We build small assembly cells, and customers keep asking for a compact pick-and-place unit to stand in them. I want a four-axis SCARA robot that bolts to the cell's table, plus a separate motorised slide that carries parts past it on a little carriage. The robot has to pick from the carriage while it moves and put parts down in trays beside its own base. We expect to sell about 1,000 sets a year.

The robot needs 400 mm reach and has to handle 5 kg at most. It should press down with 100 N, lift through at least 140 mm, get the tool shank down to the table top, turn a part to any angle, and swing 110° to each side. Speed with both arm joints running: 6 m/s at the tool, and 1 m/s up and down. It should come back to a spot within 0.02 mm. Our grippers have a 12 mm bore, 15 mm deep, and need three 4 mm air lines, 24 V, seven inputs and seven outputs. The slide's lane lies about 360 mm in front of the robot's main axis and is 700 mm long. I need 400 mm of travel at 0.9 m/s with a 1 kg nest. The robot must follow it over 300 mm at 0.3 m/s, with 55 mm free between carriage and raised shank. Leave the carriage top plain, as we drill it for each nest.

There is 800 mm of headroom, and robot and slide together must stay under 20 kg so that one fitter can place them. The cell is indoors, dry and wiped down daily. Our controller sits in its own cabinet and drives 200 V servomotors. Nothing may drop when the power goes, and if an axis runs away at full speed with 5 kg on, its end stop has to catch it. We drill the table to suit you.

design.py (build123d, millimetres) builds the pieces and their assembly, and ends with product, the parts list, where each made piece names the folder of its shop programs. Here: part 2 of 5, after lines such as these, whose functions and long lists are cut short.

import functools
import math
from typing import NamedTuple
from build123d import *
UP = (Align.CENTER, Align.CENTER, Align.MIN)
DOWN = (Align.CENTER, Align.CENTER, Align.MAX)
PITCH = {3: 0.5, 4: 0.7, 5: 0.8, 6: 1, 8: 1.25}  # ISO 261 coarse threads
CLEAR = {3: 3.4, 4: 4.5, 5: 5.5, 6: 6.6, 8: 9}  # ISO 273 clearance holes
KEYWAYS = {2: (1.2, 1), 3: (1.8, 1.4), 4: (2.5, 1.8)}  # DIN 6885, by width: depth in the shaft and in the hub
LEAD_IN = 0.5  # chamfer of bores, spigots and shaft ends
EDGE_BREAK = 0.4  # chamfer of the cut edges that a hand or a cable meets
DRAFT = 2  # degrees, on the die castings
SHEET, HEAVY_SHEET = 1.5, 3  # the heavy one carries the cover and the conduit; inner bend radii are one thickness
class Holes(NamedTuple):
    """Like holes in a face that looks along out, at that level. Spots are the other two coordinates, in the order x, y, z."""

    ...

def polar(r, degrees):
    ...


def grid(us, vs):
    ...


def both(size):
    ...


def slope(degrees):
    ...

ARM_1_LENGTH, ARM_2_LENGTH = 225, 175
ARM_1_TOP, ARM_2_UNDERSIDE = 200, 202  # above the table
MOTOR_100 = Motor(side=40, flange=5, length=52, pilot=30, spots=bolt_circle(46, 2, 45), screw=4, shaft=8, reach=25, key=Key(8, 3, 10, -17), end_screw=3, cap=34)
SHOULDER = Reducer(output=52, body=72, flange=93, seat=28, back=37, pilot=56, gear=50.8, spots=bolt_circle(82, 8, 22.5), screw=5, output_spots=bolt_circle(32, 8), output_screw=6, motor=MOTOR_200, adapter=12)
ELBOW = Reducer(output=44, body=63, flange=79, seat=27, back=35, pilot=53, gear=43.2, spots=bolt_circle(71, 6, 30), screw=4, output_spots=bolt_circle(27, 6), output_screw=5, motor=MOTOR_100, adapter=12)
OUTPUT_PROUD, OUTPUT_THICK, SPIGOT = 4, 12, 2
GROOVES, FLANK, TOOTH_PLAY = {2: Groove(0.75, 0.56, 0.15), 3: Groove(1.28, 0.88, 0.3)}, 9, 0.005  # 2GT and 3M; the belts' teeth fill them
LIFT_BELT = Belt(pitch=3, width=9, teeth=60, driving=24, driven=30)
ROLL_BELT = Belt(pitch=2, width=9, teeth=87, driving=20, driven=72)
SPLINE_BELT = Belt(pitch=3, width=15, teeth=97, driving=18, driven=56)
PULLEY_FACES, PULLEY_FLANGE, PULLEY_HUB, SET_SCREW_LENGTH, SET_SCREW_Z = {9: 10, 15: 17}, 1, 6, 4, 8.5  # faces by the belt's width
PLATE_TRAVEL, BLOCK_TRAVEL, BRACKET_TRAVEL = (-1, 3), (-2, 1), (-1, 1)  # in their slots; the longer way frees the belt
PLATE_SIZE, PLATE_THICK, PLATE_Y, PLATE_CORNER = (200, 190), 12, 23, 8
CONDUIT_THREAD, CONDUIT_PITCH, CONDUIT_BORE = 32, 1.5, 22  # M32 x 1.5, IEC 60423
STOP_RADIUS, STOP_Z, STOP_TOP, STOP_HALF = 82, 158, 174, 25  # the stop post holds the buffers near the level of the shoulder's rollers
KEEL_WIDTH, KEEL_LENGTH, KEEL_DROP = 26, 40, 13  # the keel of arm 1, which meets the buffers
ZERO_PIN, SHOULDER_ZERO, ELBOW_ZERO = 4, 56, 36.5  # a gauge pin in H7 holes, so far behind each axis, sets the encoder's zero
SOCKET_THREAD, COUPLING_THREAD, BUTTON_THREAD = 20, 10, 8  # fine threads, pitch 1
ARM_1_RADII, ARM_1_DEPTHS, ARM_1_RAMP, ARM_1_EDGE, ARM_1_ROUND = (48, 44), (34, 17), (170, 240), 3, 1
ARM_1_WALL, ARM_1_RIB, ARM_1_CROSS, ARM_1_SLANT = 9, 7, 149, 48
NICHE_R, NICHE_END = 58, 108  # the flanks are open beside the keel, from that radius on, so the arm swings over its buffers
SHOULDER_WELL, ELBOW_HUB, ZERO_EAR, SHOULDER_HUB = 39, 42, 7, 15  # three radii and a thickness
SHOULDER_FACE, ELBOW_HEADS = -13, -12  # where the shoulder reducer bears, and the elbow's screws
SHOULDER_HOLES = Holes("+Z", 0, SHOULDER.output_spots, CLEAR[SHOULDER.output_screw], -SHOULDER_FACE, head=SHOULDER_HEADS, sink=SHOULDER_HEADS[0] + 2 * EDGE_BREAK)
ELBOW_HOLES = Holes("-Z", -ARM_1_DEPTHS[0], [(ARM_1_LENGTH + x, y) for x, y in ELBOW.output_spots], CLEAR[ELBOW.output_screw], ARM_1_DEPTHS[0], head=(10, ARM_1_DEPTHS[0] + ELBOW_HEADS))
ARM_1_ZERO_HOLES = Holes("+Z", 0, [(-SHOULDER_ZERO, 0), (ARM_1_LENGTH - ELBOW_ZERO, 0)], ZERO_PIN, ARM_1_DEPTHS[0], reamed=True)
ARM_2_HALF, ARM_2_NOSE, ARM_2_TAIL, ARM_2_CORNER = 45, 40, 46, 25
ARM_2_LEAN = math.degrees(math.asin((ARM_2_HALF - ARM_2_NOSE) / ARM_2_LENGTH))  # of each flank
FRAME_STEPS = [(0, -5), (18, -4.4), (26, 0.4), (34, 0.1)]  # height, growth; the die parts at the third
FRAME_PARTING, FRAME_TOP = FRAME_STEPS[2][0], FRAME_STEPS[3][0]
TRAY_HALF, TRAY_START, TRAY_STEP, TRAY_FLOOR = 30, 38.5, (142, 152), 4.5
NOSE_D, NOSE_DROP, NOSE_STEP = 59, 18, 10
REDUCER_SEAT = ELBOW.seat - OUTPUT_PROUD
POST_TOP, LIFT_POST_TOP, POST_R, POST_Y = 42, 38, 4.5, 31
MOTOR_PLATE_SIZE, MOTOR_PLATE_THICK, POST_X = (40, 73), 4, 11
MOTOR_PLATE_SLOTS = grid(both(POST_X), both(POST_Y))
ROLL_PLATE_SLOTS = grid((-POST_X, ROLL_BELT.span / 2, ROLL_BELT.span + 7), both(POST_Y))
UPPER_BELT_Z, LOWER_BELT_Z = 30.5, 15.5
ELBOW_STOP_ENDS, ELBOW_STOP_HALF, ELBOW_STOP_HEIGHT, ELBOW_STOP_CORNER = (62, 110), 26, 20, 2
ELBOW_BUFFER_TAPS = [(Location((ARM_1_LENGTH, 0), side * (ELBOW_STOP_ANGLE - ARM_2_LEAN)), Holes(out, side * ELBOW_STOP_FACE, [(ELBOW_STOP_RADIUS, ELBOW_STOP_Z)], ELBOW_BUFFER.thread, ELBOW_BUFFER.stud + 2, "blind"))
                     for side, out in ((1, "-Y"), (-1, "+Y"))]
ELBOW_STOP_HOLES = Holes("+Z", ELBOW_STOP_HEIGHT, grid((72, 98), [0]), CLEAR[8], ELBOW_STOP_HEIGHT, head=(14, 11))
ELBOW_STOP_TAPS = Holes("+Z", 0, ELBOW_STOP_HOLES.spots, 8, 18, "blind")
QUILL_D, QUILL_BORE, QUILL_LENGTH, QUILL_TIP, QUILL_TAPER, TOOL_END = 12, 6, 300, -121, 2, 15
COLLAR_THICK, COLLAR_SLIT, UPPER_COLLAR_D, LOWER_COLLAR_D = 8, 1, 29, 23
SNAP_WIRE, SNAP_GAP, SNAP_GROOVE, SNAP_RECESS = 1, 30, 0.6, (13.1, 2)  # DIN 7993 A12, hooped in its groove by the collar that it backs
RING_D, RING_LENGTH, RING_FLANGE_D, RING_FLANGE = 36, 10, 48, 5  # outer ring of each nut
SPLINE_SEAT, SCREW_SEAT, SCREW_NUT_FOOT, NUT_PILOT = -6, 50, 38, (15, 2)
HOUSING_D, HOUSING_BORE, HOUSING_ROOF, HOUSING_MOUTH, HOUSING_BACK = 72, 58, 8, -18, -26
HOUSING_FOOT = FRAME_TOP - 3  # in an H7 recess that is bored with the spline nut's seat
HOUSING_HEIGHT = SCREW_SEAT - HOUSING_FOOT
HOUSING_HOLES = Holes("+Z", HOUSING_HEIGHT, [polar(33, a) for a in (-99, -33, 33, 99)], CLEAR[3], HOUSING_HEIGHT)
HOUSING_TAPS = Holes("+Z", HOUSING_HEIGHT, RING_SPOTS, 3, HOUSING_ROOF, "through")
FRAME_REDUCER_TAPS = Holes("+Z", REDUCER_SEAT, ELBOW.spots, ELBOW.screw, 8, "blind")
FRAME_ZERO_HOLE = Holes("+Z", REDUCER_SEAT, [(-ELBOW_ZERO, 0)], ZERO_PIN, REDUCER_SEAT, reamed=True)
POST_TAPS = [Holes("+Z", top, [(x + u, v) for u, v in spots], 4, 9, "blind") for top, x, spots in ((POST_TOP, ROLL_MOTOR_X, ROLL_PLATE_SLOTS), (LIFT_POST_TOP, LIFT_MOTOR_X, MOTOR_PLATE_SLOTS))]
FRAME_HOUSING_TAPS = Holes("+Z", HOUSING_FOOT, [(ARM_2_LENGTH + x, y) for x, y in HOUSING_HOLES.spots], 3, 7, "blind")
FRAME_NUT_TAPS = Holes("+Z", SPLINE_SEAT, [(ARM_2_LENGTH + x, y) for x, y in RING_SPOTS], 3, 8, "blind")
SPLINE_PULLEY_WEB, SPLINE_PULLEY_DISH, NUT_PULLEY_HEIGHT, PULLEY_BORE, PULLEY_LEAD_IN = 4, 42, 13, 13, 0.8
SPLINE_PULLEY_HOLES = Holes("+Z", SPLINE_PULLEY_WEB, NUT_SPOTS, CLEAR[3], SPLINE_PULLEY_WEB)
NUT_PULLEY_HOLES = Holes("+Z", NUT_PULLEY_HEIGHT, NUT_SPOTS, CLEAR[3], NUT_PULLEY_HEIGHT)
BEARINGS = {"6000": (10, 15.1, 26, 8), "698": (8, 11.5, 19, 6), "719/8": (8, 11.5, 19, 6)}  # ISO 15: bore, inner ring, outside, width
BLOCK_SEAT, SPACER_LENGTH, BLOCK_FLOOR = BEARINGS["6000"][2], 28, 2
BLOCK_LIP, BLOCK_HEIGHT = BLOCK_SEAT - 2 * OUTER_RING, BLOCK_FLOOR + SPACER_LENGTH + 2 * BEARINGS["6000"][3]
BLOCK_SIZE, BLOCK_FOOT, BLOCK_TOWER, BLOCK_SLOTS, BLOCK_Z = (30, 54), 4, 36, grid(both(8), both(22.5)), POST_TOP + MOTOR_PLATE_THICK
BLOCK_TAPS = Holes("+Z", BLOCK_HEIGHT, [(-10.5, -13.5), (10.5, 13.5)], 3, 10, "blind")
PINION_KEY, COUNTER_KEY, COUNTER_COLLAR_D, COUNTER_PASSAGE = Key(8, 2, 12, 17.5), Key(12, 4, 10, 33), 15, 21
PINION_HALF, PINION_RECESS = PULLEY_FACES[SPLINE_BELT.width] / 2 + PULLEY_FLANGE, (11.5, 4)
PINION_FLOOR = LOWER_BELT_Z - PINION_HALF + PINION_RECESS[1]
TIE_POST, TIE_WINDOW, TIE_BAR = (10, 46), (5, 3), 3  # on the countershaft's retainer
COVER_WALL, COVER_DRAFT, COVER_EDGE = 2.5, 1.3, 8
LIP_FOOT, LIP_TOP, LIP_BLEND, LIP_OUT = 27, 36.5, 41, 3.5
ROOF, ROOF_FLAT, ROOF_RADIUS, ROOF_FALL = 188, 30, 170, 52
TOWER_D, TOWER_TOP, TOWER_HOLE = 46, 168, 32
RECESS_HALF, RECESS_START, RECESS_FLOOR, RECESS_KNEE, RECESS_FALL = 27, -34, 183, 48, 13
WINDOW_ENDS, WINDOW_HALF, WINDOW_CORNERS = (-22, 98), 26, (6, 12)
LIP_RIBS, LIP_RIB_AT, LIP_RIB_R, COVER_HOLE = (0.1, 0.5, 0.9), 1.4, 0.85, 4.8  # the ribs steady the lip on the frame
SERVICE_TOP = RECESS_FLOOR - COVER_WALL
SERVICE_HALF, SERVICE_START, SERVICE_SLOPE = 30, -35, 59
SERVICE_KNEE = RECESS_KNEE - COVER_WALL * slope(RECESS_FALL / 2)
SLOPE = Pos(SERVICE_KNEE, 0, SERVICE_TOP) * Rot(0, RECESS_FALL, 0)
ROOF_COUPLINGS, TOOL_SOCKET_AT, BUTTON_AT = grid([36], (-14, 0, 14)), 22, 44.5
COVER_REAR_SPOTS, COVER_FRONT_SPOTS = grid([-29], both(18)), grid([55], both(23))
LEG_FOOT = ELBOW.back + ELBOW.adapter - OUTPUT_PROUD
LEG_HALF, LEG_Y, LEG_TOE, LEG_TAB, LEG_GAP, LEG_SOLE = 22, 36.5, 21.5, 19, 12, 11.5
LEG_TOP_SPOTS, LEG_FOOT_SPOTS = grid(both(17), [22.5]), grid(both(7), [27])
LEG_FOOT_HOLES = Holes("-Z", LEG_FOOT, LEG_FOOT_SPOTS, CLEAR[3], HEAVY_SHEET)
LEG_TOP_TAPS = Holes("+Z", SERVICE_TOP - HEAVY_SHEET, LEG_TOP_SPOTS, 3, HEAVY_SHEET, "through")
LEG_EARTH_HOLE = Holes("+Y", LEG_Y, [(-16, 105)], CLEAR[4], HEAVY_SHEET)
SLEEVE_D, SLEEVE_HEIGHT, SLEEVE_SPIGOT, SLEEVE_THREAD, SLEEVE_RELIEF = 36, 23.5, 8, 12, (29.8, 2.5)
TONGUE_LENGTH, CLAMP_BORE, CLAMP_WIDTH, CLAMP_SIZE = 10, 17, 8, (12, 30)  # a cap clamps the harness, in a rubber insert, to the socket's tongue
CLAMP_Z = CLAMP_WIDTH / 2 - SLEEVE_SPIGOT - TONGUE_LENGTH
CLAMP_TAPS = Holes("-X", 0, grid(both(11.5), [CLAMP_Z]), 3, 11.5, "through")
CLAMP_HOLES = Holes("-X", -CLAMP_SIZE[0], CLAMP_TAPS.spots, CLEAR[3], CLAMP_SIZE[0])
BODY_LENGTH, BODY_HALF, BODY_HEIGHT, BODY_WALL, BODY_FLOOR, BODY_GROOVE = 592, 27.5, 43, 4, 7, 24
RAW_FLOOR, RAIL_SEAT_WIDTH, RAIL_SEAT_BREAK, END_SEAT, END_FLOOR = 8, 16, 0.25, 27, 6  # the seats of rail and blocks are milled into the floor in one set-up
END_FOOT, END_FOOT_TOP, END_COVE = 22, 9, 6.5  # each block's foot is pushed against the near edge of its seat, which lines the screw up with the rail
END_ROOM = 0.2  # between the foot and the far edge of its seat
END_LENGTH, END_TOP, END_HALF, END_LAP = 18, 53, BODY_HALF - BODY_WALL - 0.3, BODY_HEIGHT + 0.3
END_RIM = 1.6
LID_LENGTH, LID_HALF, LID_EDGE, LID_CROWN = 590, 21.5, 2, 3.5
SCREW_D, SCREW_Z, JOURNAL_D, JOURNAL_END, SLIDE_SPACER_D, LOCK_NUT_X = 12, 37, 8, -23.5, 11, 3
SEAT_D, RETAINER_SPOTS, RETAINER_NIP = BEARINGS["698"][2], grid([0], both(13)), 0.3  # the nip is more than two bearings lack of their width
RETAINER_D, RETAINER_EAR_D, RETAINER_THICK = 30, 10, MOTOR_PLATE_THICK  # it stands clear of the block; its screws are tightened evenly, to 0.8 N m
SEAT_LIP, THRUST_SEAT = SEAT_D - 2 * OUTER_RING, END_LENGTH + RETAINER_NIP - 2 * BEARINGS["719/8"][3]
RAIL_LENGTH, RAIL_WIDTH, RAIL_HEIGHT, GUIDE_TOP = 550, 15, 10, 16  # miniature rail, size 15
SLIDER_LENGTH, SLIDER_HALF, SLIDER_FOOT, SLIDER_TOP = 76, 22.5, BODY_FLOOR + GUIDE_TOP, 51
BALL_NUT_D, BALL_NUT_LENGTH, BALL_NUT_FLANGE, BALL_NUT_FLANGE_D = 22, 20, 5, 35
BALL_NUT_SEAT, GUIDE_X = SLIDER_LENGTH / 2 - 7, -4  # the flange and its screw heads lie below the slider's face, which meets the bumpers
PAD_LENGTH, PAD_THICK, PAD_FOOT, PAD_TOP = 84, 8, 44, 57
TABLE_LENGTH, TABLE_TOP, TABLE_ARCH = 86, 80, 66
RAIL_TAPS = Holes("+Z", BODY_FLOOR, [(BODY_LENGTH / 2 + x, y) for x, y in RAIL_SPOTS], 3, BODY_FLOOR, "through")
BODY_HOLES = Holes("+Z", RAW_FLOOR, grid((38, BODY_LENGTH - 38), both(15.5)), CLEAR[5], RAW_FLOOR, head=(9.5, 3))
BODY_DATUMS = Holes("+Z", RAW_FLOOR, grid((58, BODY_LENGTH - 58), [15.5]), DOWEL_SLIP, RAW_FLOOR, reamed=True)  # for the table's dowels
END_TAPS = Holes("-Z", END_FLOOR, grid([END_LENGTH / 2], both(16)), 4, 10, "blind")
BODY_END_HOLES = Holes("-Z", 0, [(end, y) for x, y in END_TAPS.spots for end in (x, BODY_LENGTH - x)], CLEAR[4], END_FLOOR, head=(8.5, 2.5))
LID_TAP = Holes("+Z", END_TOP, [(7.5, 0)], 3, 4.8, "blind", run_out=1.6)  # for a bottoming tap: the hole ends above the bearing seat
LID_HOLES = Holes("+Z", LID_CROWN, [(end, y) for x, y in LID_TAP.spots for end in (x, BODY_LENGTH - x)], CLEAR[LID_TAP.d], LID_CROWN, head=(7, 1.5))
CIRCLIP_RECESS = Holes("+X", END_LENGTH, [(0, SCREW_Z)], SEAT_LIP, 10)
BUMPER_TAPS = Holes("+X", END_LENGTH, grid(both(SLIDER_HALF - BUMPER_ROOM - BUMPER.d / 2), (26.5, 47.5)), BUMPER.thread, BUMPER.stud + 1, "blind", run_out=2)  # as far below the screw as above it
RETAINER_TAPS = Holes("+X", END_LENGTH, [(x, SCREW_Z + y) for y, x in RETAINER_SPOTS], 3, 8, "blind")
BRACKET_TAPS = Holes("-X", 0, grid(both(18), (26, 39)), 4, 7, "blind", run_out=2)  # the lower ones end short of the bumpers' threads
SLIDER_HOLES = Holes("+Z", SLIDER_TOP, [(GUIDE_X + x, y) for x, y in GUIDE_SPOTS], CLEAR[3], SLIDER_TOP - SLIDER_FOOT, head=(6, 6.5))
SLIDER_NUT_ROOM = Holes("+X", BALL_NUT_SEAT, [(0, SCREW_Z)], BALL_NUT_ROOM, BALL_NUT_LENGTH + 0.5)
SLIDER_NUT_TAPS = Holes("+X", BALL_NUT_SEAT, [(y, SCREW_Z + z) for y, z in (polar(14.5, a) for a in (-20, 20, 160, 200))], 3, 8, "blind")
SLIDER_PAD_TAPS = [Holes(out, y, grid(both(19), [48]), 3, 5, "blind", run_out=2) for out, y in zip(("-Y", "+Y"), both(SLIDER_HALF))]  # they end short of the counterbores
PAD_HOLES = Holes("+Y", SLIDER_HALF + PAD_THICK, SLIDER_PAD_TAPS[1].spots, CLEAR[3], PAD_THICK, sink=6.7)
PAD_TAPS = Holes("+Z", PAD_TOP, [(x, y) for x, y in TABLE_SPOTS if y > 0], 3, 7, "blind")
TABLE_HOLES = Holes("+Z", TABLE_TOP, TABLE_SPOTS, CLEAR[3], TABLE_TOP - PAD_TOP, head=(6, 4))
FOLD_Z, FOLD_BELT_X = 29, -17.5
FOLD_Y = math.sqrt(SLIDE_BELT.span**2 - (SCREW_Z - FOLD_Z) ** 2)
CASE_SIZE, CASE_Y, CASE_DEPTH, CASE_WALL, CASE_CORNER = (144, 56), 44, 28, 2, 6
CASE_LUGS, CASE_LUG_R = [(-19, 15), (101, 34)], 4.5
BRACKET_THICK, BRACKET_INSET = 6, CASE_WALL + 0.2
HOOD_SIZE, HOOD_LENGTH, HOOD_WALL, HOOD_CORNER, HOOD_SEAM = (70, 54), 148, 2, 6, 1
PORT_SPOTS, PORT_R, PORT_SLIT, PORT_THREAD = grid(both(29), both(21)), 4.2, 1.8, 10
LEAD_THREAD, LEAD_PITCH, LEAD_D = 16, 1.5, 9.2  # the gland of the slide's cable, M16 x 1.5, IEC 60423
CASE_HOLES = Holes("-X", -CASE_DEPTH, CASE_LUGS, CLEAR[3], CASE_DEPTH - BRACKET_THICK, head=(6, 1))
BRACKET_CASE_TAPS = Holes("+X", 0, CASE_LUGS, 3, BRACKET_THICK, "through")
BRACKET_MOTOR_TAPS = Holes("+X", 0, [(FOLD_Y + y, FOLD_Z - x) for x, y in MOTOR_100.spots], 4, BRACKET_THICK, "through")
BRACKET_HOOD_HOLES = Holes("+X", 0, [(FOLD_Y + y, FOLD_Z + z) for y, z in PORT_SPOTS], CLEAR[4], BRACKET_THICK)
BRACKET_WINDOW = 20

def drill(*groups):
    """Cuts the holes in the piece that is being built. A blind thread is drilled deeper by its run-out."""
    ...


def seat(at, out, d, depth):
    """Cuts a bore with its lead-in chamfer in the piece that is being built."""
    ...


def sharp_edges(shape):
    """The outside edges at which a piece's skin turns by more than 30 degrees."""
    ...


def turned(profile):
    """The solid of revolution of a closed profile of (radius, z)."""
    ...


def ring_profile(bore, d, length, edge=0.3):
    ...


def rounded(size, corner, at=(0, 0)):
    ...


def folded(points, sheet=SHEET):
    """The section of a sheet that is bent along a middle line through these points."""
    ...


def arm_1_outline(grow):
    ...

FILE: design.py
def arm_1_casting(stock=0):
    """A trough, open below, with a keel, diagonal ribs against twist and a solid hub at the elbow. The die parts under the round of the top edge; stock lies on the top face."""
    deep, shallow = ARM_1_DEPTHS
    keel = KEEL_WIDTH + 2 * (ARM_1_TOP - ARM_1_WALL - PLATE_THICK - STOP_Z) * slope(DRAFT)  # at its root
    levels = [(Plane.XY.offset(z), -abs(z + ARM_1_EDGE) * slope(DRAFT)) for z in (-deep, -ARM_1_EDGE, 0)]
    with BuildPart() as arm:
        loft([plane * arm_1_outline(grow) for plane, grow in levels], ruled=True)
        fillet(arm.edges().group_by(Axis.Z)[-1], ARM_1_EDGE - 0.5)
        with BuildPart() as ear:
            for plane, grow in levels:
                with BuildSketch(plane), Locations((ZERO_EAR - SHOULDER_ZERO, 0)):
                    SlotCenterToCenter(2 * ZERO_EAR, 2 * (ZERO_EAR + grow))
            loft(ruled=True)
            fillet(ear.edges().group_by(Axis.Z)[-1], ARM_1_EDGE - 1)
        fillet([e for e in arm.edges(Select.LAST) if -ARM_1_RADII[0] < e.center().X and e.bounding_box().size.Z > 0.1 and e.bounding_box().max.X < ZERO_EAR - ARM_1_RADII[0]], 2)
        with BuildSketch(Plane.XZ) as relief:  # the underside rises toward the elbow
            Polygon((0, -deep), (0, -2 * deep), (2 * ARM_1_LENGTH, -2 * deep), (2 * ARM_1_LENGTH, -shallow), (ARM_1_RAMP[1], -shallow), (ARM_1_RAMP[0], -deep), align=None)
            fillet(relief.vertices().filter_by_position(Axis.X, *ARM_1_RAMP), 40)
        extrude(amount=2 * ARM_1_RADII[0], both=True, mode=Mode.SUBTRACT)
        with BuildSketch(Plane.XZ) as keel_side:
            with Locations((STOP_RADIUS, -deep)):
                Trapezoid(KEEL_LENGTH, KEEL_DROP, 70, rotation=180, align=(Align.CENTER, Align.MIN))
                Rectangle(KEEL_LENGTH + 8, 1, align=(Align.CENTER, Align.MIN))
            fillet([v for v in keel_side.vertices() if abs(v.X - STOP_RADIUS) < KEEL_LENGTH / 2 + 1], 3)
        extrude(amount=keel / 2, both=True)
        with BuildSketch(Plane.XY.offset(-ARM_1_WALL)) as pockets:
            add(arm_1_outline(-ARM_1_WALL))
            with Locations(*(Location((ARM_1_CROSS, 0), turn) for turn in both(ARM_1_SLANT))):
                Rectangle(ARM_1_LENGTH, ARM_1_RIB, mode=Mode.SUBTRACT)
            with Locations((ARM_1_LENGTH, 0)):
                Rectangle(2 * ELBOW_HUB, 2 * ARM_1_RADII[0], mode=Mode.SUBTRACT)
            Rectangle(2 * (NICHE_END + ARM_1_RIB), 2 * ARM_1_RADII[0], mode=Mode.SUBTRACT)
            Rectangle(NICHE_END, 3 * NICHE_R, align=(Align.MIN, Align.CENTER))  # the niches
            Circle(NICHE_R, mode=Mode.SUBTRACT)
            SlotOverall(2 * ARM_1_CROSS, keel, mode=Mode.SUBTRACT)
            fillet(pockets.vertices(), 3)
        for outline in pockets.sketch.faces():
            with BuildPart(mode=Mode.SUBTRACT) as pocket:
                extrude(outline, deep + KEEL_DROP, dir=(0, 0, -1), taper=-DRAFT)
                fillet(pocket.edges().group_by(Axis.Z)[-1], 2)
        with BuildPart(mode=Mode.SUBTRACT) as well:
            with Locations((0, 0, -deep)):
                Cone(SHOULDER_WELL + (deep - SHOULDER_HUB) * slope(DRAFT), SHOULDER_WELL, deep - SHOULDER_HUB, align=UP)
            fillet(well.edges().group_by(Axis.Z)[-1], 2)
        fillet([e for e in sharp_edges(arm) if e.center().Z < 1 - ARM_1_WALL], ARM_1_ROUND)  # underside, ribs, keel and niches
        if stock:
            extrude(arm_1_outline(-ARM_1_EDGE), stock, dir=(0, 0, 1), taper=45)
    return arm.part


def make_arm_1():
    with BuildPart() as arm:
        add(arm_1_casting())
        seat((0, 0, -SHOULDER_HUB), (0, 0, -1), SHOULDER.output, SHOULDER_HUB + SHOULDER_FACE)
        seat((ARM_1_LENGTH, 0, 0), (0, 0, 1), ELBOW.output, SPIGOT)
        drill(ELBOW_HOLES)
        chamfer([e for e in sharp_edges(arm) if e.center().X > ARM_1_LENGTH - ELBOW.output / 2 and e.center().Z < ELBOW_HEADS - 1], EDGE_BREAK)
        drill(SHOULDER_HOLES, ELBOW_STOP_TAPS, ARM_1_ZERO_HOLES)
    return arm.part


def elbow_stop_outline():
    back, nose = ELBOW_STOP_ENDS
    with BuildSketch() as outline:
        with Locations(((back + nose) / 2, 0)):
            Rectangle(nose - back, 2 * ELBOW_STOP_HALF)
        for turn, taps in ELBOW_BUFFER_TAPS:
            split(bisect_by=Plane(turn * taps.places()[0]), keep=Keep.BOTTOM)
        fillet(outline.vertices(), ELBOW_STOP_CORNER)
    return outline.sketch


def make_elbow_stop():
    with BuildPart() as stop:
        extrude(elbow_stop_outline(), ELBOW_STOP_HEIGHT)
        chamfer(stop.edges().group_by(Axis.Z)[-1], LEAD_IN)
        drill(ELBOW_STOP_HOLES)
        for turn, taps in ELBOW_BUFFER_TAPS:
            with Locations(turn):
                drill(taps)
    return stop.part


# ---------------------------------------------------------------- arm 2


def arm_2_outline(z, grow):
    """The plan of arm 2 at height z: a round nose, flanks that spread a little, and a square tail with round corners."""
    lean = math.radians(ARM_2_LEAN)
    x, y = polar(ARM_2_NOSE + grow, 90 - ARM_2_LEAN)
    tail = ARM_2_TAIL + grow
    half = (ARM_2_HALF + grow) / math.cos(lean) + tail * math.tan(lean)
    with BuildSketch(Plane.XY.offset(z)) as outline:
        with BuildLine():
            FilletPolyline((ARM_2_LENGTH + x, y), (-tail, half), (-tail, -half), (ARM_2_LENGTH + x, -y), radius=ARM_2_CORNER + grow)
            ThreePointArc((ARM_2_LENGTH + x, -y), (ARM_2_LENGTH + ARM_2_NOSE + grow, 0), (ARM_2_LENGTH + x, y))
        make_face()
    return outline.sketch


def frame_body():
    """The outside of the frame of arm 2, with the stepped nose."""
    with BuildPart() as body:
        loft([arm_2_outline(z, grow) for z, grow in FRAME_STEPS], ruled=True)
        fillet(body.edges().group_by(Axis.Z)[0], 2)
        with Locations((ARM_2_LENGTH, 0)):
            Cone(NOSE_D / 2 - NOSE_STEP * slope(DRAFT), NOSE_D / 2, NOSE_STEP, align=DOWN)
        fillet(body.edges(Select.LAST).filter_by(GeomType.CIRCLE).group_by(Axis.Z)[-1], 2)
        with Locations((ARM_2_LENGTH, 0)):
            Cone(NOSE_D / 2 - 0.8 - NOSE_DROP * slope(DRAFT), NOSE_D / 2 - 0.8, NOSE_DROP, align=DOWN)
        fillet(body.edges().group_by(Axis.Z)[0], 2)
    return body.part


def reducer_well(grow=0):
    """Room for the elbow reducer's flange, open toward the belts."""
    with BuildSketch() as well:
        Circle(ELBOW.flange / 2 + 0.5 + grow)
        with Locations((TRAY_START - 5, 0)):
            RectangleRounded(36, 2 * (TRAY_HALF - 5 + grow), 7)
    return well.sketch


def frame_casting(stock=0):
    """The frame as cast: a tray with ledges for the motor plates. With stock, its seats are cored undersize, and the ledges reach out to the flanks as feed pads."""
    with BuildPart() as frame:
        add(frame_body())
        with BuildPart():  # the ledges, which stay inside the flanks
            for taps in POST_TAPS:
                (first, _), (last, _) = taps.spots[0], taps.spots[-1]
                with BuildSketch(Plane.XY.offset(FRAME_TOP)), Locations(*grid([(first + last) / 2], both(ARM_2_HALF))):
                    RectangleRounded(last - first + 2 * POST_R + 2, 2 * (ARM_2_HALF - POST_Y + POST_R + 1), POST_R)
                extrude(amount=taps.level + stock - FRAME_TOP, taper=DRAFT)
            extrude(arm_2_outline(FRAME_TOP, -0.5), POST_TOP, dir=(0, 0, 1), taper=DRAFT, mode=Mode.INTERSECT)
        with BuildPart(mode=Mode.SUBTRACT) as tray:  # its walls are thicker under the ledges
            for z in (TRAY_FLOOR, POST_TOP + 2):
                inset = (FRAME_TOP - z) * slope(DRAFT)
                half, waist = TRAY_HALF - inset, POST_Y - POST_R - inset
                side = [(ARM_2_LENGTH, half), (TRAY_STEP[1], half), (TRAY_STEP[0], waist), (TRAY_START + inset, waist)]
                with BuildSketch(Plane.XY.offset(z)):
                    with BuildLine():
                        FilletPolyline(*side, *((x, -y) for x, y in side[::-1]), radius=5 - inset)
                        ThreePointArc((ARM_2_LENGTH, -half), (ARM_2_LENGTH + half, 0), (ARM_2_LENGTH, half))
                    make_face()
            loft(ruled=True)
            fillet(tray.edges().group_by(Axis.Z)[0], 2)
        if stock:
            with BuildSketch(Plane.XY.offset(REDUCER_SEAT + stock)):
                with Locations((TRAY_START - 5, 0)):
                    Rectangle(20, 2 * (TRAY_HALF - 7.5))
            extrude(amount=FRAME_TOP, taper=-DRAFT, mode=Mode.SUBTRACT)
            for x, d, low, high in ((0, ELBOW.flange + 1, REDUCER_SEAT + stock, POST_TOP + stock), (0, ELBOW.body, -3, FRAME_TOP), (ARM_2_LENGTH, RING_D, -NOSE_DROP - 3, 0), (ARM_2_LENGTH, RING_FLANGE_D + 2, SPLINE_SEAT + stock, TRAY_FLOOR + 1)):
                with BuildPart(mode=Mode.SUBTRACT) as pin:
                    with Locations((x, 0, high)):
                        Cone(d / 2 - stock - (high - low) * slope(DRAFT), d / 2 - stock, high - low, align=DOWN)
                    fillet(pin.edges().group_by(Axis.Z)[0], 2)
    return frame.part


def make_arm_2_frame():
    with BuildPart() as frame:
        add(frame_casting())
        with Locations(*((0, y, FRAME_TOP) for y in both(ARM_2_HALF))):  # the feed pads are milled back, clear of the cover
            Box(2 * ARM_2_LENGTH, 2 * (ARM_2_HALF - POST_Y - POST_R), POST_TOP, align=UP, mode=Mode.SUBTRACT)
        extrude(Plane.XY.offset(REDUCER_SEAT) * reducer_well(), POST_TOP, mode=Mode.SUBTRACT)
        seat((0, 0, REDUCER_SEAT), (0, 0, 1), ELBOW.body, REDUCER_SEAT)
        with Locations((ARM_2_LENGTH, 0, SPLINE_SEAT)):
            Cylinder(RING_FLANGE_D / 2 + 1, FRAME_TOP, align=UP, mode=Mode.SUBTRACT)
        seat((ARM_2_LENGTH, 0, SPLINE_SEAT), (0, 0, 1), RING_D, NOSE_DROP)
        seat((ARM_2_LENGTH, 0, FRAME_TOP), (0, 0, 1), HOUSING_D, FRAME_TOP - HOUSING_FOOT)
        drill(FRAME_REDUCER_TAPS, FRAME_ZERO_HOLE, *POST_TAPS, FRAME_HOUSING_TAPS, FRAME_NUT_TAPS)
    return frame.part


def housing_profile():
    r, bore, top, roof = HOUSING_D / 2 - 0.005, RING_D / 2, HOUSING_HEIGHT, HOUSING_HEIGHT - HOUSING_ROOF
    return [(r - LEAD_IN, 0), (r, LEAD_IN), (r, top - LEAD_IN), (r - LEAD_IN, top), (bore + LEAD_IN, top), (bore, top - LEAD_IN), (bore, roof), (HOUSING_BORE / 2, roof), (HOUSING_BORE / 2, 0)]


def make_nut_housing():
    with BuildPart() as housing:
        add(turned(housing_profile()))
        with Locations((HOUSING_MOUTH, 0)):  # the lift belt comes in here
            Box(HOUSING_D, HOUSING_D, HOUSING_HEIGHT - HOUSING_ROOF, align=(Align.MAX, Align.CENTER, Align.MIN), mode=Mode.SUBTRACT)
        with Locations((HOUSING_BACK, 0)):  # room for the lift motor to slacken it
            Box(HOUSING_D, HOUSING_D, HOUSING_HEIGHT, align=(Align.MAX, Align.CENTER, Align.MIN), mode=Mode.SUBTRACT)
        drill(HOUSING_HOLES, HOUSING_TAPS)
    return housing.part


def slots(spots, travel):
    """Slots for M4 screws, by which a belt is tensioned."""
    with BuildSketch() as outline:
        with Locations(*((x - sum(travel) / 2, y) for x, y in spots)):
            SlotCenterToCenter(travel[1] - travel[0], CLEAR[4])
    return outline.sketch


MOTOR_PLATE_TAPS = Holes("+Z", MOTOR_PLATE_THICK, MOTOR_100.spots, 4, MOTOR_PLATE_THICK, "through")
ROLL_PLATE_TAPS = MOTOR_PLATE_TAPS._replace(spots=MOTOR_100.spots + [(ROLL_BELT.span + x, y) for x, y in BLOCK_SLOTS])


def motor_plate_outline():
    with BuildSketch() as outline:
        RectangleRounded(*MOTOR_PLATE_SIZE, 4)
        Circle(MOTOR_100.pilot / 2 + 0.15, mode=Mode.SUBTRACT)
        add(slots(MOTOR_PLATE_SLOTS, PLATE_TRAVEL), mode=Mode.SUBTRACT)
    return outline.sketch


def make_motor_plate():
    with BuildPart() as plate:
        extrude(motor_plate_outline(), MOTOR_PLATE_THICK)
        drill(MOTOR_PLATE_TAPS)
    return plate.part


def roll_plate_outline():
    start, end = -MOTOR_PLATE_SIZE[0] / 2, ROLL_BELT.span + BLOCK_SIZE[0] / 2
    with BuildSketch() as outline:
        add(rounded((end - start, MOTOR_PLATE_SIZE[1]), 4, ((start + end) / 2, 0)))
        Circle(MOTOR_100.pilot / 2 + 0.15, mode=Mode.SUBTRACT)
        with Locations((ROLL_BELT.span, 0)):
            Circle(COUNTER_PASSAGE / 2, mode=Mode.SUBTRACT)
        add(slots(ROLL_PLATE_SLOTS, PLATE_TRAVEL), mode=Mode.SUBTRACT)
    return outline.sketch


def make_roll_plate():
    """It carries motor and countershaft, so the first belt keeps its tension when the second is set."""
    with BuildPart() as plate:
        extrude(roll_plate_outline(), MOTOR_PLATE_THICK)
        drill(ROLL_PLATE_TAPS)
    return plate.part


def make_countershaft_housing():
    with BuildPart() as housing:
        extrude(rounded(BLOCK_SIZE, 3), BLOCK_FOOT)
        extrude(rounded((BLOCK_SIZE[0], BLOCK_TOWER), 3), BLOCK_HEIGHT)
        seat((0, 0, BLOCK_HEIGHT), (0, 0, 1), BLOCK_SEAT, BLOCK_HEIGHT - BLOCK_FLOOR)  # two 6000 bearings, H7
        Hole(BLOCK_LIP / 2)
        extrude(slots(BLOCK_SLOTS, BLOCK_TRAVEL), BLOCK_FOOT, mode=Mode.SUBTRACT)
        drill(BLOCK_TAPS)
    return housing.part


def make_key(key):
    with BuildPart() as piece:
        with BuildSketch():
            SlotOverall(key.length, key.width)
        extrude(amount=key.width)
    return piece.part


def keyway(key):
    """Cuts a key's seat in the shaft that is being built."""
    add(key.place * make_key(key), mode=Mode.SUBTRACT)


def hub_keyway(bore, width):
    """Cuts the keyway through the hub that is being built."""
    Box(bore / 2 + KEYWAYS[width][1], width, 100, align=(Align.MIN, Align.CENTER, Align.CENTER), mode=Mode.SUBTRACT)


def countershaft_profile():
    """With z as on arm 2, from the bottom: seats of the pinion and the large pulley, collar, journal for two 6000 bearings."""
    pinion, pulley, collar, journal = PINION_KEY.shaft / 2 - 0.005, COUNTER_KEY.shaft / 2 - 0.005, COUNTER_COLLAR_D / 2, BEARINGS["6000"][0] / 2
    foot, step, hub = PINION_FLOOR + 0.3, LOWER_BELT_Z + PINION_HALF, UPPER_BELT_Z + PULLEY_FACES[ROLL_BELT.width] / 2 + PULLEY_HUB
    shoulder, end = BLOCK_Z + BLOCK_FLOOR, BLOCK_Z + BLOCK_HEIGHT - 0.3
    return [(0, foot), (pinion - LEAD_IN, foot), (pinion, foot + LEAD_IN), (pinion, step), (pulley - LEAD_IN, step), (pulley, step + LEAD_IN), (pulley, hub), (collar, hub),
            (collar, shoulder), (journal, shoulder), (journal, end - LEAD_IN), (journal - LEAD_IN, end), (0, end)]


COUNTERSHAFT_TAPS = Holes("-Z", countershaft_profile()[0][1], [(0, 0)], 3, 7, "blind"), Holes("+Z", countershaft_profile()[-1][1], [(0, 0)], 4, 9, "blind")


def make_countershaft():
    with BuildPart() as shaft:
        add(turned(countershaft_profile()))
        keyway(PINION_KEY)
        keyway(COUNTER_KEY)
        drill(*COUNTERSHAFT_TAPS)
    return shaft.part


@functools.cache
def toothed(belt, teeth):
    """The section of a pulley, with a groove on +x."""
    form, tip = GROOVES[belt.pitch], belt.tip(teeth)
    points = form.outline(rise=form.tip_radius)
    with BuildSketch() as groove:
        with BuildLine():
            ThreePointArc(*points[1:4])
            Polyline(*points[3:], *points[:2])
        make_face()
    with BuildSketch() as section:
        Circle(tip)
        with PolarLocations(tip, teeth):
            add(groove.sketch, mode=Mode.SUBTRACT)
        fillet([v for v in section.vertices() if math.hypot(v.X, v.Y) > tip - 0.01], form.tip_radius)
    return section.sketch


def pulley_profile(belt, height, dish=()):
    """What is turned from toothed pulley bar: a spigot for the nut's recess below z = 0, and a lead-in for the belt at both ends."""
    edge, over, bore, spigot, foot = belt.tip(belt.driven) - PULLEY_LEAD_IN, PULLEY_LEAD_IN + 0.2, PULLEY_BORE / 2, NUT_PILOT[0] / 2 - 0.005, 0.2 - NUT_PILOT[1]
    inside = [(dish[0] / 2, height), (dish[0] / 2, dish[1]), (bore, dish[1])] if dish else [(bore, height)]
    return [(bore, foot), (spigot - 0.3, foot), (spigot, foot + 0.3), (spigot, 0), (edge, 0), (edge + over, over), (edge + over, height - over), (edge, height), *inside]


SPLINE_PULLEY = pulley_profile(SPLINE_BELT, PULLEY_FACES[SPLINE_BELT.width], (SPLINE_PULLEY_DISH, SPLINE_PULLEY_WEB))
NUT_PULLEY = pulley_profile(LIFT_BELT, NUT_PULLEY_HEIGHT)


def bar_pulley(belt, profile, holes):
    with BuildPart() as pulley:
        extrude(toothed(belt, belt.driven), 2 * belt.width, both=True)
        add(turned(profile), mode=Mode.INTERSECT)
        drill(holes)
    return pulley.part


def make_spline_pulley():
    return bar_pulley(SPLINE_BELT, SPLINE_PULLEY, SPLINE_PULLEY_HOLES)


def make_nut_pulley():
    return bar_pulley(LIFT_BELT, NUT_PULLEY, NUT_PULLEY_HOLES)


OUTER_SPACER = ring_profile(BLOCK_LIP, BLOCK_SEAT - 0.2, SPACER_LENGTH)
INNER_SPACER = ring_profile(BEARINGS["6000"][0] + 0.2, COUNTER_COLLAR_D - 1, SPACER_LENGTH)

SLIDE_SPACER = ring_profile(JOURNAL_D + 0.2, SLIDE_SPACER_D, THRUST_SEAT - LOCK_NUT_X)


def make_outer_spacer():
    return turned(OUTER_SPACER)


def make_inner_spacer():
    return turned(INNER_SPACER)


def make_slide_spacer():
    return turned(SLIDE_SPACER)


def retainer_outline():
    """An oval flange, widest beside its bore."""
    r, ear, (_, reach) = RETAINER_D / 2, RETAINER_EAR_D / 2, max(RETAINER_SPOTS)
    lean = math.asin((r - ear) / reach)
    side, tip = r / math.cos(lean), r / math.sin(lean)
    with BuildSketch() as outline:
        Polygon((side, 0), (0, tip), (-side, 0), (0, -tip), align=None)
        for axis, radius in ((Axis.X, r), (Axis.Y, ear)):
            corners = outline.vertices().sort_by(axis)
            fillet([corners[0], corners[-1]], radius)
        Circle(SEAT_LIP / 2, mode=Mode.SUBTRACT)
        with Locations(*RETAINER_SPOTS):
            Circle(CLEAR[3] / 2, mode=Mode.SUBTRACT)
    return outline.sketch


def make_bearing_retainer():
    with BuildPart() as retainer:
        extrude(retainer_outline(), RETAINER_THICK)
    return retainer.part


def counter_retainer_outline():
    with BuildSketch() as outline:
        RectangleRounded(BLOCK_SIZE[0], BLOCK_TOWER, 3)
        Circle(BLOCK_LIP / 2, mode=Mode.SUBTRACT)
        with Locations(*BLOCK_TAPS.spots):
            Circle(CLEAR[3] / 2, mode=Mode.SUBTRACT)
    return outline.sketch


def tie_window():
    return rounded(TIE_WINDOW, 1, (0, TIE_POST[1] - TIE_BAR - TIE_WINDOW[1] / 2))


def make_countershaft_retainer():
    y = BLOCK_TOWER / 2 + 1.5 * SHEET
    with BuildPart() as retainer:
        extrude(counter_retainer_outline(), SHEET)
        extrude(Plane.YZ * folded([(BLOCK_TOWER / 2 - SHEET, SHEET / 2), (y, SHEET / 2), (y, TIE_POST[1])]), TIE_POST[0] / 2, both=True)
        extrude(Plane.XZ * tie_window(), BLOCK_TOWER, both=True, mode=Mode.SUBTRACT)
    return retainer.part


def collar_screw(d):
    """The clamp screw of a stop collar: its distance from the axis, and that of its seat from the slit."""
    return QUILL_D / 2 + (d - QUILL_D) / 4 - 0.2, 3.5


def collar_profile(d):
    r, floor = SNAP_RECESS[0] / 2, COLLAR_THICK - SNAP_RECESS[1]
    return ring_profile(QUILL_D, d, COLLAR_THICK, LEAD_IN)[:-1] + [(r, COLLAR_THICK), (r, floor), (QUILL_D / 2, floor)]


def stop_collar(d):
    x, y = collar_screw(d)
    with BuildPart() as collar:
        add(turned(collar_profile(d)))
        Box(d, COLLAR_SLIT, 2 * COLLAR_THICK, align=(Align.MIN, Align.CENTER, Align.MIN), mode=Mode.SUBTRACT)
        drill(Holes("+Y", d / 2, [(x, COLLAR_THICK / 2)], CLEAR[3], d / 2, head=(6, d / 2 - y)), Holes("+Y", 0, [(x, COLLAR_THICK / 2)], 3, d / 2, "through"))
    return collar.part


def make_upper_collar():
    return stop_collar(UPPER_COLLAR_D)


def make_lower_collar():
    return stop_collar(LOWER_COLLAR_D)


@functools.cache
def cover_form(wall=0):
    """The cover's outer form, or with wall the room inside it, which runs on below the lip."""
    lean = slope(COVER_DRAFT)
    knee = wall * slope(math.degrees(math.atan2(LIP_OUT, LIP_BLEND - LIP_TOP)) / 2)
    steps = [(LIP_FOOT - wall, LIP_OUT + (LIP_TOP - LIP_FOOT + wall) * lean), (LIP_TOP - knee, LIP_OUT), (LIP_BLEND - knee, 0), (ROOF + 10, (LIP_BLEND - ROOF - 10) * lean)]
    with BuildPart() as form:
        loft([arm_2_outline(z, grow - wall) for z, grow in steps], ruled=True)
        for (z, _), radius in zip(steps[1:3], (5 - wall, 5 + wall)):
            fillet(form.edges().filter_by_position(Axis.Z, z - 0.01, z + 0.01), radius)
        with BuildSketch(Plane.XZ):  # the roof: level, then an arc, then straight down to the nose
            with BuildLine():
                arc = CenterArc((ROOF_FLAT, ROOF - ROOF_RADIUS), ROOF_RADIUS - wall, 90 - ROOF_FALL, ROOF_FALL)
                nose = PolarLine(arc @ 0, ROOF_RADIUS, -ROOF_FALL)
                Polyline(arc @ 1, (-2 * ARM_2_TAIL, ROOF - wall), (-2 * ARM_2_TAIL, (nose @ 1).Y), nose @ 1)
            make_face()
        extrude(amount=2 * ARM_2_HALF, both=True, mode=Mode.INTERSECT)
        fillet([e for e in form.edges() if e.bounding_box().min.Z > LIP_BLEND + 2 and (abs(e.center().Y) > 1 or e.center().X > ARM_2_LENGTH)], COVER_EDGE - wall)
        with Locations((ARM_2_LENGTH, 0, TOWER_TOP - wall)):
            Cone(TOWER_D / 2 - wall + (TOWER_TOP - LIP_BLEND) * lean, TOWER_D / 2 - wall, TOWER_TOP - LIP_BLEND, align=DOWN)
        tower = [e for e in form.edges(Select.LAST) if e.geom_type != GeomType.LINE and math.hypot(e.center().X - ARM_2_LENGTH, e.center().Y) < TOWER_D / 2 + 3]
        fillet([e for e in tower if e.center().Z < TOWER_TOP - 5], 3 + wall)
        fillet([e for e in form.edges().filter_by(GeomType.CIRCLE) if abs(e.center().Z - TOWER_TOP + wall) < 0.01], 3 - wall)
        with BuildPart(mode=Mode.SUBTRACT):  # the recess for the service panel
            length = ARM_2_LENGTH - TOWER_D - RECESS_START
            for z in (RECESS_FLOOR - 30, ROOF + 10):
                grow = wall + (z - RECESS_FLOOR) * slope(3)
                with BuildSketch(Plane.XY.offset(z)):
                    add(rounded((length + 2 * grow, 2 * (RECESS_HALF + 1 + grow)), 6 + grow, (RECESS_START + length / 2, 0)))
            loft(ruled=True)
            with BuildSketch(Plane.XZ):
                x, z = RECESS_KNEE - wall * slope(RECESS_FALL / 2), RECESS_FLOOR - wall
                Polygon((2 * RECESS_START, z), (x, z), (x + 100, z - 100 * slope(RECESS_FALL)), (x + 100, 2 * ROOF), (2 * RECESS_START, 2 * ROOF), align=None)
            extrude(amount=2 * ARM_2_HALF, both=True, mode=Mode.INTERSECT)
    return form.part


def cover_openings():
    """The window over the service panel, the screw holes and the quill's hole, which the mould's cavity forms."""
    spots = COVER_REAR_SPOTS + [((SLOPE * Pos(x, y, COVER_WALL / 2)).position.X, y) for x, y in COVER_FRONT_SPOTS]
    with BuildPart() as openings:
        with BuildSketch(Plane.XY.offset(ROOF)) as plan:
            with Locations((sum(WINDOW_ENDS) / 2, 0)):
                Rectangle(WINDOW_ENDS[1] - WINDOW_ENDS[0] + 1, 2 * WINDOW_HALF)
            for side, corner in zip((0, -1), WINDOW_CORNERS):
                fillet(plan.vertices().group_by(Axis.X)[side], corner)
            with Locations(*spots):
                Circle(COVER_HOLE / 2 + 0.1)
            with Locations((ARM_2_LENGTH, 0)):
                Circle(TOWER_HOLE / 2 + 0.5)
        extrude(amount=ROOF - TOWER_TOP + 2 * COVER_WALL, dir=(0, 0, -1), taper=1)
    return openings.part


def make_cover():
    with BuildPart() as cover:
        add(cover_form())
        add(cover_form(COVER_WALL), mode=Mode.SUBTRACT)
        add(cover_openings(), mode=Mode.SUBTRACT)
        lip, high = arm_2_outline(LIP_FOOT, LIP_RIB_AT).edges().filter_by(GeomType.LINE), LIP_TOP + 1 - LIP_FOOT
        with Locations(*(edge @ t for edge in lip for t in LIP_RIBS)):
            Cone(LIP_RIB_R, LIP_RIB_R + high * slope(1), high, align=UP)
    return cover.part


SERVICE_LEVEL_HOLES = [([(0, 0)], CONDUIT_THREAD + 0.4), (ROOF_COUPLINGS, COUPLING_THREAD + 0.4), ([(x, s * y) for s in (1, -1) for x, y in LEG_TOP_SPOTS], CLEAR[3])]
SERVICE_SLOPE_HOLES = [([(TOOL_SOCKET_AT, 0)], SOCKET_THREAD + 0.4), ([(BUTTON_AT, 0)], BUTTON_THREAD + 0.4)]


def make_service_panel():
    z, end = SERVICE_TOP - HEAVY_SHEET / 2, (SLOPE * Pos(SERVICE_SLOPE, 0, -HEAVY_SHEET / 2)).position
    with BuildPart() as panel:
        extrude(Plane.XZ * folded([(SERVICE_START, z), (SERVICE_KNEE - HEAVY_SHEET / 2 * slope(RECESS_FALL / 2), z), (end.X, end.Z)], HEAVY_SHEET), SERVICE_HALF, both=True)
        for face, holes in ((Pos(0, 0, SERVICE_TOP), SERVICE_LEVEL_HOLES + [(COVER_REAR_SPOTS, 3)]), (SLOPE, SERVICE_SLOPE_HOLES + [(COVER_FRONT_SPOTS, 3)])):
            for spots, d in holes:
                with Locations(face), Locations(*spots):
                    Cylinder(d / 2, 4 * HEAVY_SHEET, mode=Mode.SUBTRACT)
    return panel.part


def make_panel_leg():
    y, foot, top = LEG_Y - HEAVY_SHEET / 2, LEG_FOOT + HEAVY_SHEET / 2, SERVICE_TOP - 1.5 * HEAVY_SHEET
    with BuildPart() as leg:
        extrude(Plane.YZ * folded([(LEG_TOE, foot), (y, foot), (y, top), (LEG_TAB, top)], HEAVY_SHEET), LEG_HALF, both=True)
        with Locations((0, LEG_Y, top + HEAVY_SHEET / 2)):  # the gap between the tabs lets a driver reach the foot's screws
            Box(2 * LEG_GAP, 2 * LEG_Y, 3 * HEAVY_SHEET, align=DOWN, mode=Mode.SUBTRACT)
        with Locations(*((x, LEG_Y, LEG_FOOT) for x in both(LEG_HALF))):  # the narrow foot stands on the elbow flange's boss
            Box(2 * (LEG_HALF - LEG_SOLE), 2 * LEG_Y, 3 * HEAVY_SHEET, align=UP, mode=Mode.SUBTRACT)
        drill(LEG_FOOT_HOLES, LEG_TOP_TAPS, LEG_EARTH_HOLE)
    return leg.part


def sleeve_profile():
    r, thread, root, bore, top, foot = SLEEVE_D / 2, CONDUIT_THREAD / 2, SLEEVE_RELIEF[0] / 2, CONDUIT_BORE / 2, SLEEVE_HEIGHT, -SLEEVE_SPIGOT - TONGUE_LENGTH
    saddle = CLAMP_BORE / 2
    return [(root, foot), (root, -SLEEVE_SPIGOT), (thread, 1 - SLEEVE_SPIGOT), (thread, -SLEEVE_RELIEF[1]), (root, -SLEEVE_RELIEF[1]), (root, 0), (r - LEAD_IN, 0), (r, LEAD_IN), (r, top - LEAD_IN), (r - LEAD_IN, top),
            (thread, top), (thread, top - SLEEVE_THREAD), (thread - CONDUIT_PITCH / 2, top - SLEEVE_THREAD), (thread - CONDUIT_PITCH / 2, top - SLEEVE_THREAD - 5), (bore, top - SLEEVE_THREAD - 5),
            (bore, foot + CLAMP_WIDTH), (saddle, foot + CLAMP_WIDTH), (saddle, foot + 2 * LEAD_IN), (saddle + LEAD_IN, foot)]


def make_conduit_socket():
    with BuildPart() as socket:
        add(turned(sleeve_profile()))
        with Locations((0, 0, -SLEEVE_SPIGOT)):
            Box(SLEEVE_D, SLEEVE_D, TONGUE_LENGTH, align=(Align.MAX, Align.CENTER, Align.MAX), mode=Mode.SUBTRACT)
        drill(CLAMP_TAPS)
    return socket.part


def clamp_cap_outline():
    return rounded(CLAMP_SIZE, LEAD_IN, (-CLAMP_SIZE[0] / 2, 0))


def make_clamp_cap():
    """It seats on the tongue, which limits the squeeze on the air hoses."""
    with BuildPart() as cap:
        extrude(Plane.XY.offset(CLAMP_Z) * clamp_cap_outline(), CLAMP_WIDTH / 2, both=True)
        with Locations((0, 0, CLAMP_Z)):
            Hole(CLAMP_BORE / 2)
        drill(CLAMP_HOLES)
    return cap.part


# ---------------------------------------------------------------- slide


def body_section():
    """The extruded channel, with a groove along each flank."""
    inner = BODY_HALF - BODY_WALL
    half = [(BODY_HALF, 0), (BODY_HALF, BODY_GROOVE - 1), (BODY_HALF - 2, BODY_GROOVE), (BODY_HALF, BODY_GROOVE + 5), (BODY_HALF, BODY_HEIGHT), (inner, BODY_HEIGHT), (inner, RAW_FLOOR)]
    with BuildSketch() as section:
        Polygon(*half, *((-y, z) for y, z in half[::-1]), align=None)
        fillet(section.vertices(), 1)
    return section.sketch


def end_seats():
    return [rounded((2 * END_SEAT, 2 * END_FOOT + END_ROOM), 8.5, (x, END_ROOM / 2)) for x in (0, BODY_LENGTH)]


def make_slide_body():
    with BuildPart() as body:
        extrude(Plane.YZ * body_section(), BODY_LENGTH)
        with BuildPart(mode=Mode.INTERSECT) as ends:  # the outer edges of both sawn ends are broken
            Box(BODY_LENGTH, 2 * BODY_HALF, BODY_HEIGHT, align=(Align.MIN, Align.CENTER, Align.MIN))
            chamfer(ends.edges().filter_by(Axis.X, reverse=True), EDGE_BREAK)
        with Locations((0, -RAIL_WIDTH / 2, BODY_FLOOR)):  # the rail is pushed against the near edge of its seat
            Box(BODY_LENGTH, RAIL_SEAT_WIDTH, RAIL_HEIGHT, align=Align.MIN, mode=Mode.SUBTRACT)
        chamfer(sharp_edges(body).filter_by_position(Axis.X, END_SEAT, BODY_LENGTH - END_SEAT), RAIL_SEAT_BREAK)
        for outline in end_seats():
            extrude(Plane.XY.offset(END_FLOOR) * outline, RAIL_HEIGHT, mode=Mode.SUBTRACT)
        drill(RAIL_TAPS, BODY_HOLES, BODY_DATUMS, BODY_END_HOLES)
    return body.part


def lid_section():
    with BuildSketch() as section:
        with BuildLine():
            Polyline((-LID_HALF, LID_EDGE), (-LID_HALF, 0), (LID_HALF, 0), (LID_HALF, LID_EDGE))
            ThreePointArc((LID_HALF, LID_EDGE), (0, LID_CROWN), (-LID_HALF, LID_EDGE))
        make_face()
        fillet(section.vertices(), 0.6)
    return section.sketch


def make_slide_cover():
    with BuildPart() as lid:
        extrude(Plane.YZ * lid_section(), LID_LENGTH)
        drill(LID_HOLES)
    return lid.part


def end_outline(waist=END_HALF):
    """An end block stands in its seat in the channel's floor and laps over the walls."""
    with BuildSketch() as outline:
        with Locations((0, END_LAP)):
            Rectangle(2 * BODY_HALF, END_TOP - END_LAP, align=(Align.CENTER, Align.MIN))
            Rectangle(2 * waist, END_LAP - END_FLOOR, align=(Align.CENTER, Align.MAX))
        fillet(outline.vertices().group_by(Axis.Y)[-1], 4)
        with Locations(*grid(both(END_FOOT + END_COVE), [0])):
            SlotCenterToCenter(2 * END_FOOT_TOP, 2 * END_COVE, rotation=90, mode=Mode.SUBTRACT)
        chamfer(outline.vertices().group_by(Axis.Y)[0], LEAD_IN)
    return outline.sketch


def make_drive_block():
    with BuildPart() as block:
        extrude(Plane.YZ * end_outline(), END_LENGTH)
        seat((END_LENGTH, 0, SCREW_Z), (1, 0, 0), SEAT_D, END_LENGTH - THRUST_SEAT)  # two 719/8 bearings, H7
        drill(Holes("+X", END_LENGTH, [(0, SCREW_Z)], SEAT_LIP, END_LENGTH), END_TAPS, LID_TAP, BUMPER_TAPS, RETAINER_TAPS, BRACKET_TAPS)
    return block.part


def end_rim_outline():
    """The rim that caps the end of the slide's cover."""
    edge = END_TOP + LID_EDGE
    with BuildSketch() as outline:
        with BuildLine():
            Polyline((-LID_HALF, edge), (-BODY_HALF, END_TOP - 1), (-BODY_HALF, END_LAP), (BODY_HALF, END_LAP), (BODY_HALF, END_TOP - 1), (LID_HALF, edge))
            ThreePointArc((LID_HALF, edge), (0, END_TOP + LID_CROWN), (-LID_HALF, edge))
        make_face()
    return outline.sketch


def make_end_block():
    with BuildPart() as block:
        extrude(Plane.YZ * end_outline(), END_LENGTH)
        extrude(Plane.YZ * end_rim_outline(), END_RIM, dir=(1, 0, 0))
        seat((END_LENGTH, 0, SCREW_Z), (1, 0, 0), SEAT_D, BEARINGS["698"][3] + 1)  # a floating 698 bearing, H7
        drill(CIRCLIP_RECESS, END_TAPS, LID_TAP, BUMPER_TAPS)
    return block.part


def nut_recess():
    with BuildSketch() as recess:
        with Locations((0, SCREW_Z)):
            add(flatted(BALL_NUT_FLANGE_D + 1.4, BALL_NUT_D + 2))
        fillet(recess.vertices(), 3.3)
    return recess.sketch


def make_slider():
    with BuildPart() as slider:
        with Locations((0, 0, SLIDER_FOOT)):
            Box(SLIDER_LENGTH, 2 * SLIDER_HALF, SLIDER_TOP - SLIDER_FOOT, align=UP)
        extrude(Plane.YZ.offset(BALL_NUT_SEAT) * nut_recess(), SLIDER_LENGTH, dir=(1, 0, 0), mode=Mode.SUBTRACT)
        drill(SLIDER_NUT_ROOM, Holes("+X", SLIDER_LENGTH / 2, [(0, SCREW_Z)], SCREW_D + 2, SLIDER_LENGTH), SLIDER_HOLES, SLIDER_NUT_TAPS, *SLIDER_PAD_TAPS)
    return slider.part


def make_side_pad():
    with BuildPart() as pad:
        with Locations((0, SLIDER_HALF + PAD_THICK / 2, PAD_FOOT)):
            Box(PAD_LENGTH, PAD_THICK, PAD_TOP - PAD_FOOT, align=UP)
        drill(PAD_HOLES, PAD_TAPS)
    return pad.part


def table_outline():
    return rounded((TABLE_LENGTH, 2 * (SLIDER_HALF + PAD_THICK)), 1)


def make_slide_table():
    with BuildPart() as table:
        extrude(Plane.XY.offset(PAD_TOP) * table_outline(), TABLE_TOP - PAD_TOP)
        chamfer(table.edges().group_by(Axis.Z)[-1], LEAD_IN)
        with Locations((0, 0, PAD_TOP)):
            Box(TABLE_LENGTH, 2 * SLIDER_HALF, TABLE_ARCH - PAD_TOP, align=UP, mode=Mode.SUBTRACT)
        drill(TABLE_HOLES)
    return table.part


def case_outline(inset=0):
    return rounded([size - 2 * inset for size in CASE_SIZE], CASE_CORNER - inset, (CASE_Y, FOLD_Z))


def make_motor_bracket():
    with BuildPart() as bracket:
        extrude(Plane.YZ * case_outline(BRACKET_INSET), -BRACKET_THICK)
        extrude(Plane.YZ * slots(BRACKET_TAPS.spots, BRACKET_TRAVEL), -BRACKET_THICK, mode=Mode.SUBTRACT)
        seat((0, FOLD_Y, FOLD_Z), (1, 0, 0), MOTOR_100.pilot, BRACKET_THICK)
        drill(Holes("+X", 0, [(0, SCREW_Z)], BRACKET_WINDOW, BRACKET_THICK), BRACKET_CASE_TAPS, BRACKET_MOTOR_TAPS, BRACKET_HOOD_HOLES)
    return bracket.part


def case_pocket():
    """Room for the belt, less a lug for each screw."""
    with BuildSketch() as pocket:
        add(case_outline(CASE_WALL))
        with Locations(*((y + math.copysign(10, y), z) for y, z in CASE_LUGS)):
            SlotCenterToCenter(20, 2 * CASE_LUG_R, mode=Mode.SUBTRACT)
        offset(amount=-3.5)
        offset(amount=3.5)
    return pocket.sketch


def make_belt_case():
    with BuildPart() as case:
        extrude(Plane.YZ * case_outline(), -CASE_DEPTH)
        chamfer(case.edges().group_by(Axis.X)[0], LEAD_IN)
        extrude(Plane.YZ * case_outline(CASE_WALL), -BRACKET_THICK, mode=Mode.SUBTRACT)
        extrude(Plane.YZ * case_pocket(), CASE_DEPTH - CASE_WALL, dir=(-1, 0, 0), mode=Mode.SUBTRACT)
        chamfer(case.edges().group_by(Axis.X)[-1], EDGE_BREAK)
        drill(CASE_HOLES)
    return case.part


def hood_section():
    """Half of the motor's hood, with an open screw port in each corner."""
    ports = [spot for spot in PORT_SPOTS if spot[0] > 0]
    with BuildSketch() as section:
        RectangleRounded(*HOOD_SIZE, HOOD_CORNER)
        RectangleRounded(*(size - 2 * HOOD_WALL for size in HOOD_SIZE), HOOD_CORNER - HOOD_WALL, mode=Mode.SUBTRACT)
        with Locations((HOOD_SEAM / 2, 0)):
            Rectangle(*HOOD_SIZE, align=(Align.MAX, Align.CENTER), mode=Mode.SUBTRACT)
        for y, z in ports:
            with Locations(Location((y, z), math.copysign(135, -z))):
                Circle(PORT_R)
                Circle((4 - PITCH[4]) / 2, mode=Mode.SUBTRACT)
                Rectangle(2 * PORT_R, PORT_SLIT, align=(Align.MIN, Align.CENTER), mode=Mode.SUBTRACT)
    return section.sketch


HOOD_TAPS = [Holes(out, x, [spot for spot in PORT_SPOTS if spot[0] > 0], 4, PORT_THREAD, "through") for out, x in (("-X", 0), ("+X", HOOD_LENGTH))]


def make_motor_hood():
    with BuildPart() as hood:
        extrude(Plane.YZ * hood_section(), HOOD_LENGTH)
        drill(*HOOD_TAPS)
    return hood.part


def flatted(d, flats):
    with BuildSketch() as outline:
        Circle(d / 2)
        Rectangle(2 * d, flats, mode=Mode.INTERSECT)
    return outline.sketch


def hood_end_outline():
    with BuildSketch() as outline:
        RectangleRounded(*HOOD_SIZE, HOOD_CORNER)
        Circle(LEAD_THREAD / 2 + 0.15, mode=Mode.SUBTRACT)
        with Locations(*PORT_SPOTS):
            Circle(CLEAR[4] / 2, mode=Mode.SUBTRACT)
    return outline.sketch


def make_hood_end_plate():
    with BuildPart() as plate:
        extrude(hood_end_outline(), SHEET)
    return plate.part


# ---------------------------------------------------------------- bought: standard parts

HEADS = {"ISO4762": {3: (5.5, 3, 2.5), 4: (7, 4, 3), 5: (8.5, 5, 4), 6: (10, 6, 5), 8: (13, 8, 6)}, "ISO7380": {3: (5.7, 1.65, 2), 4: (7.6, 2.2, 2.5), 8: (14, 4.4, 5)},
         "ISO10642": {3: (6.7, 1.85, 2), 4: (9, 2.5, 2.5)}, "ISO4026": {3: (3, 0, 1.5)}, "shoulder": {3: (8, 1.5, 2)}}  # head diameter, head height, key
LOCK_NUTS = {3: (5.5, 2.4, 4), 4: (7, 3.2, 5), 8: (13, 6.8, 9.2)}  # ISO 10511: flats, height of the hexagon, overall height


@functools.cache
def make_screw(standard):
    kind, size = standard.split(" M")
    d, length = map(int, size.split("x"))
    head, high, key = HEADS[kind][d]
    r = head / 2
    top = {"ISO4762": [(d / 2, 0), (r, 0), (r, 0.9 * high), (0.9 * r, high)], "ISO7380": [(d / 2, 0), (r, 0), (r, 0.15 * high), (0.9 * r, 0.4 * high), (0.45 * r, high)],
           "ISO10642": [(d / 2, -high), (r, 0)], "ISO4026": [(r, 0)], "shoulder": [(d / 2, 0), (d / 2 + 0.5, 0), (d / 2 + 0.5, COVER_WALL), (r, COVER_WALL), (r, COVER_WALL + 0.7 * high), (0.9 * r, COVER_WALL + high)]}[kind]
    with BuildPart() as screw:
        add(turned([(0, -length), (0.38 * d, -length), (d / 2, 0.12 * d - length), *top, (0, top[-1][1])]))
        with BuildSketch(Plane.XY.offset(top[-1][1])):
            RegularPolygon(key / 2, 6, major_radius=False)
        extrude(amount=-0.55 * key, mode=Mode.SUBTRACT)
    return screw.part


def make_nut(d, flats, high):
    with BuildPart() as nut:
        with BuildSketch():
            RegularPolygon(flats / 2, 6, major_radius=False)
            Circle(d / 2, mode=Mode.SUBTRACT)
        extrude(amount=high)
    return nut.part


def make_lock_nut(d):
    flats, high, overall = LOCK_NUTS[d]
    with BuildPart() as nut:
        add(make_nut(d, flats, high))
        add(turned([(d / 2, high), (0.47 * flats, high), (0.4 * flats, overall), (d / 2, overall)]))
    return nut.part
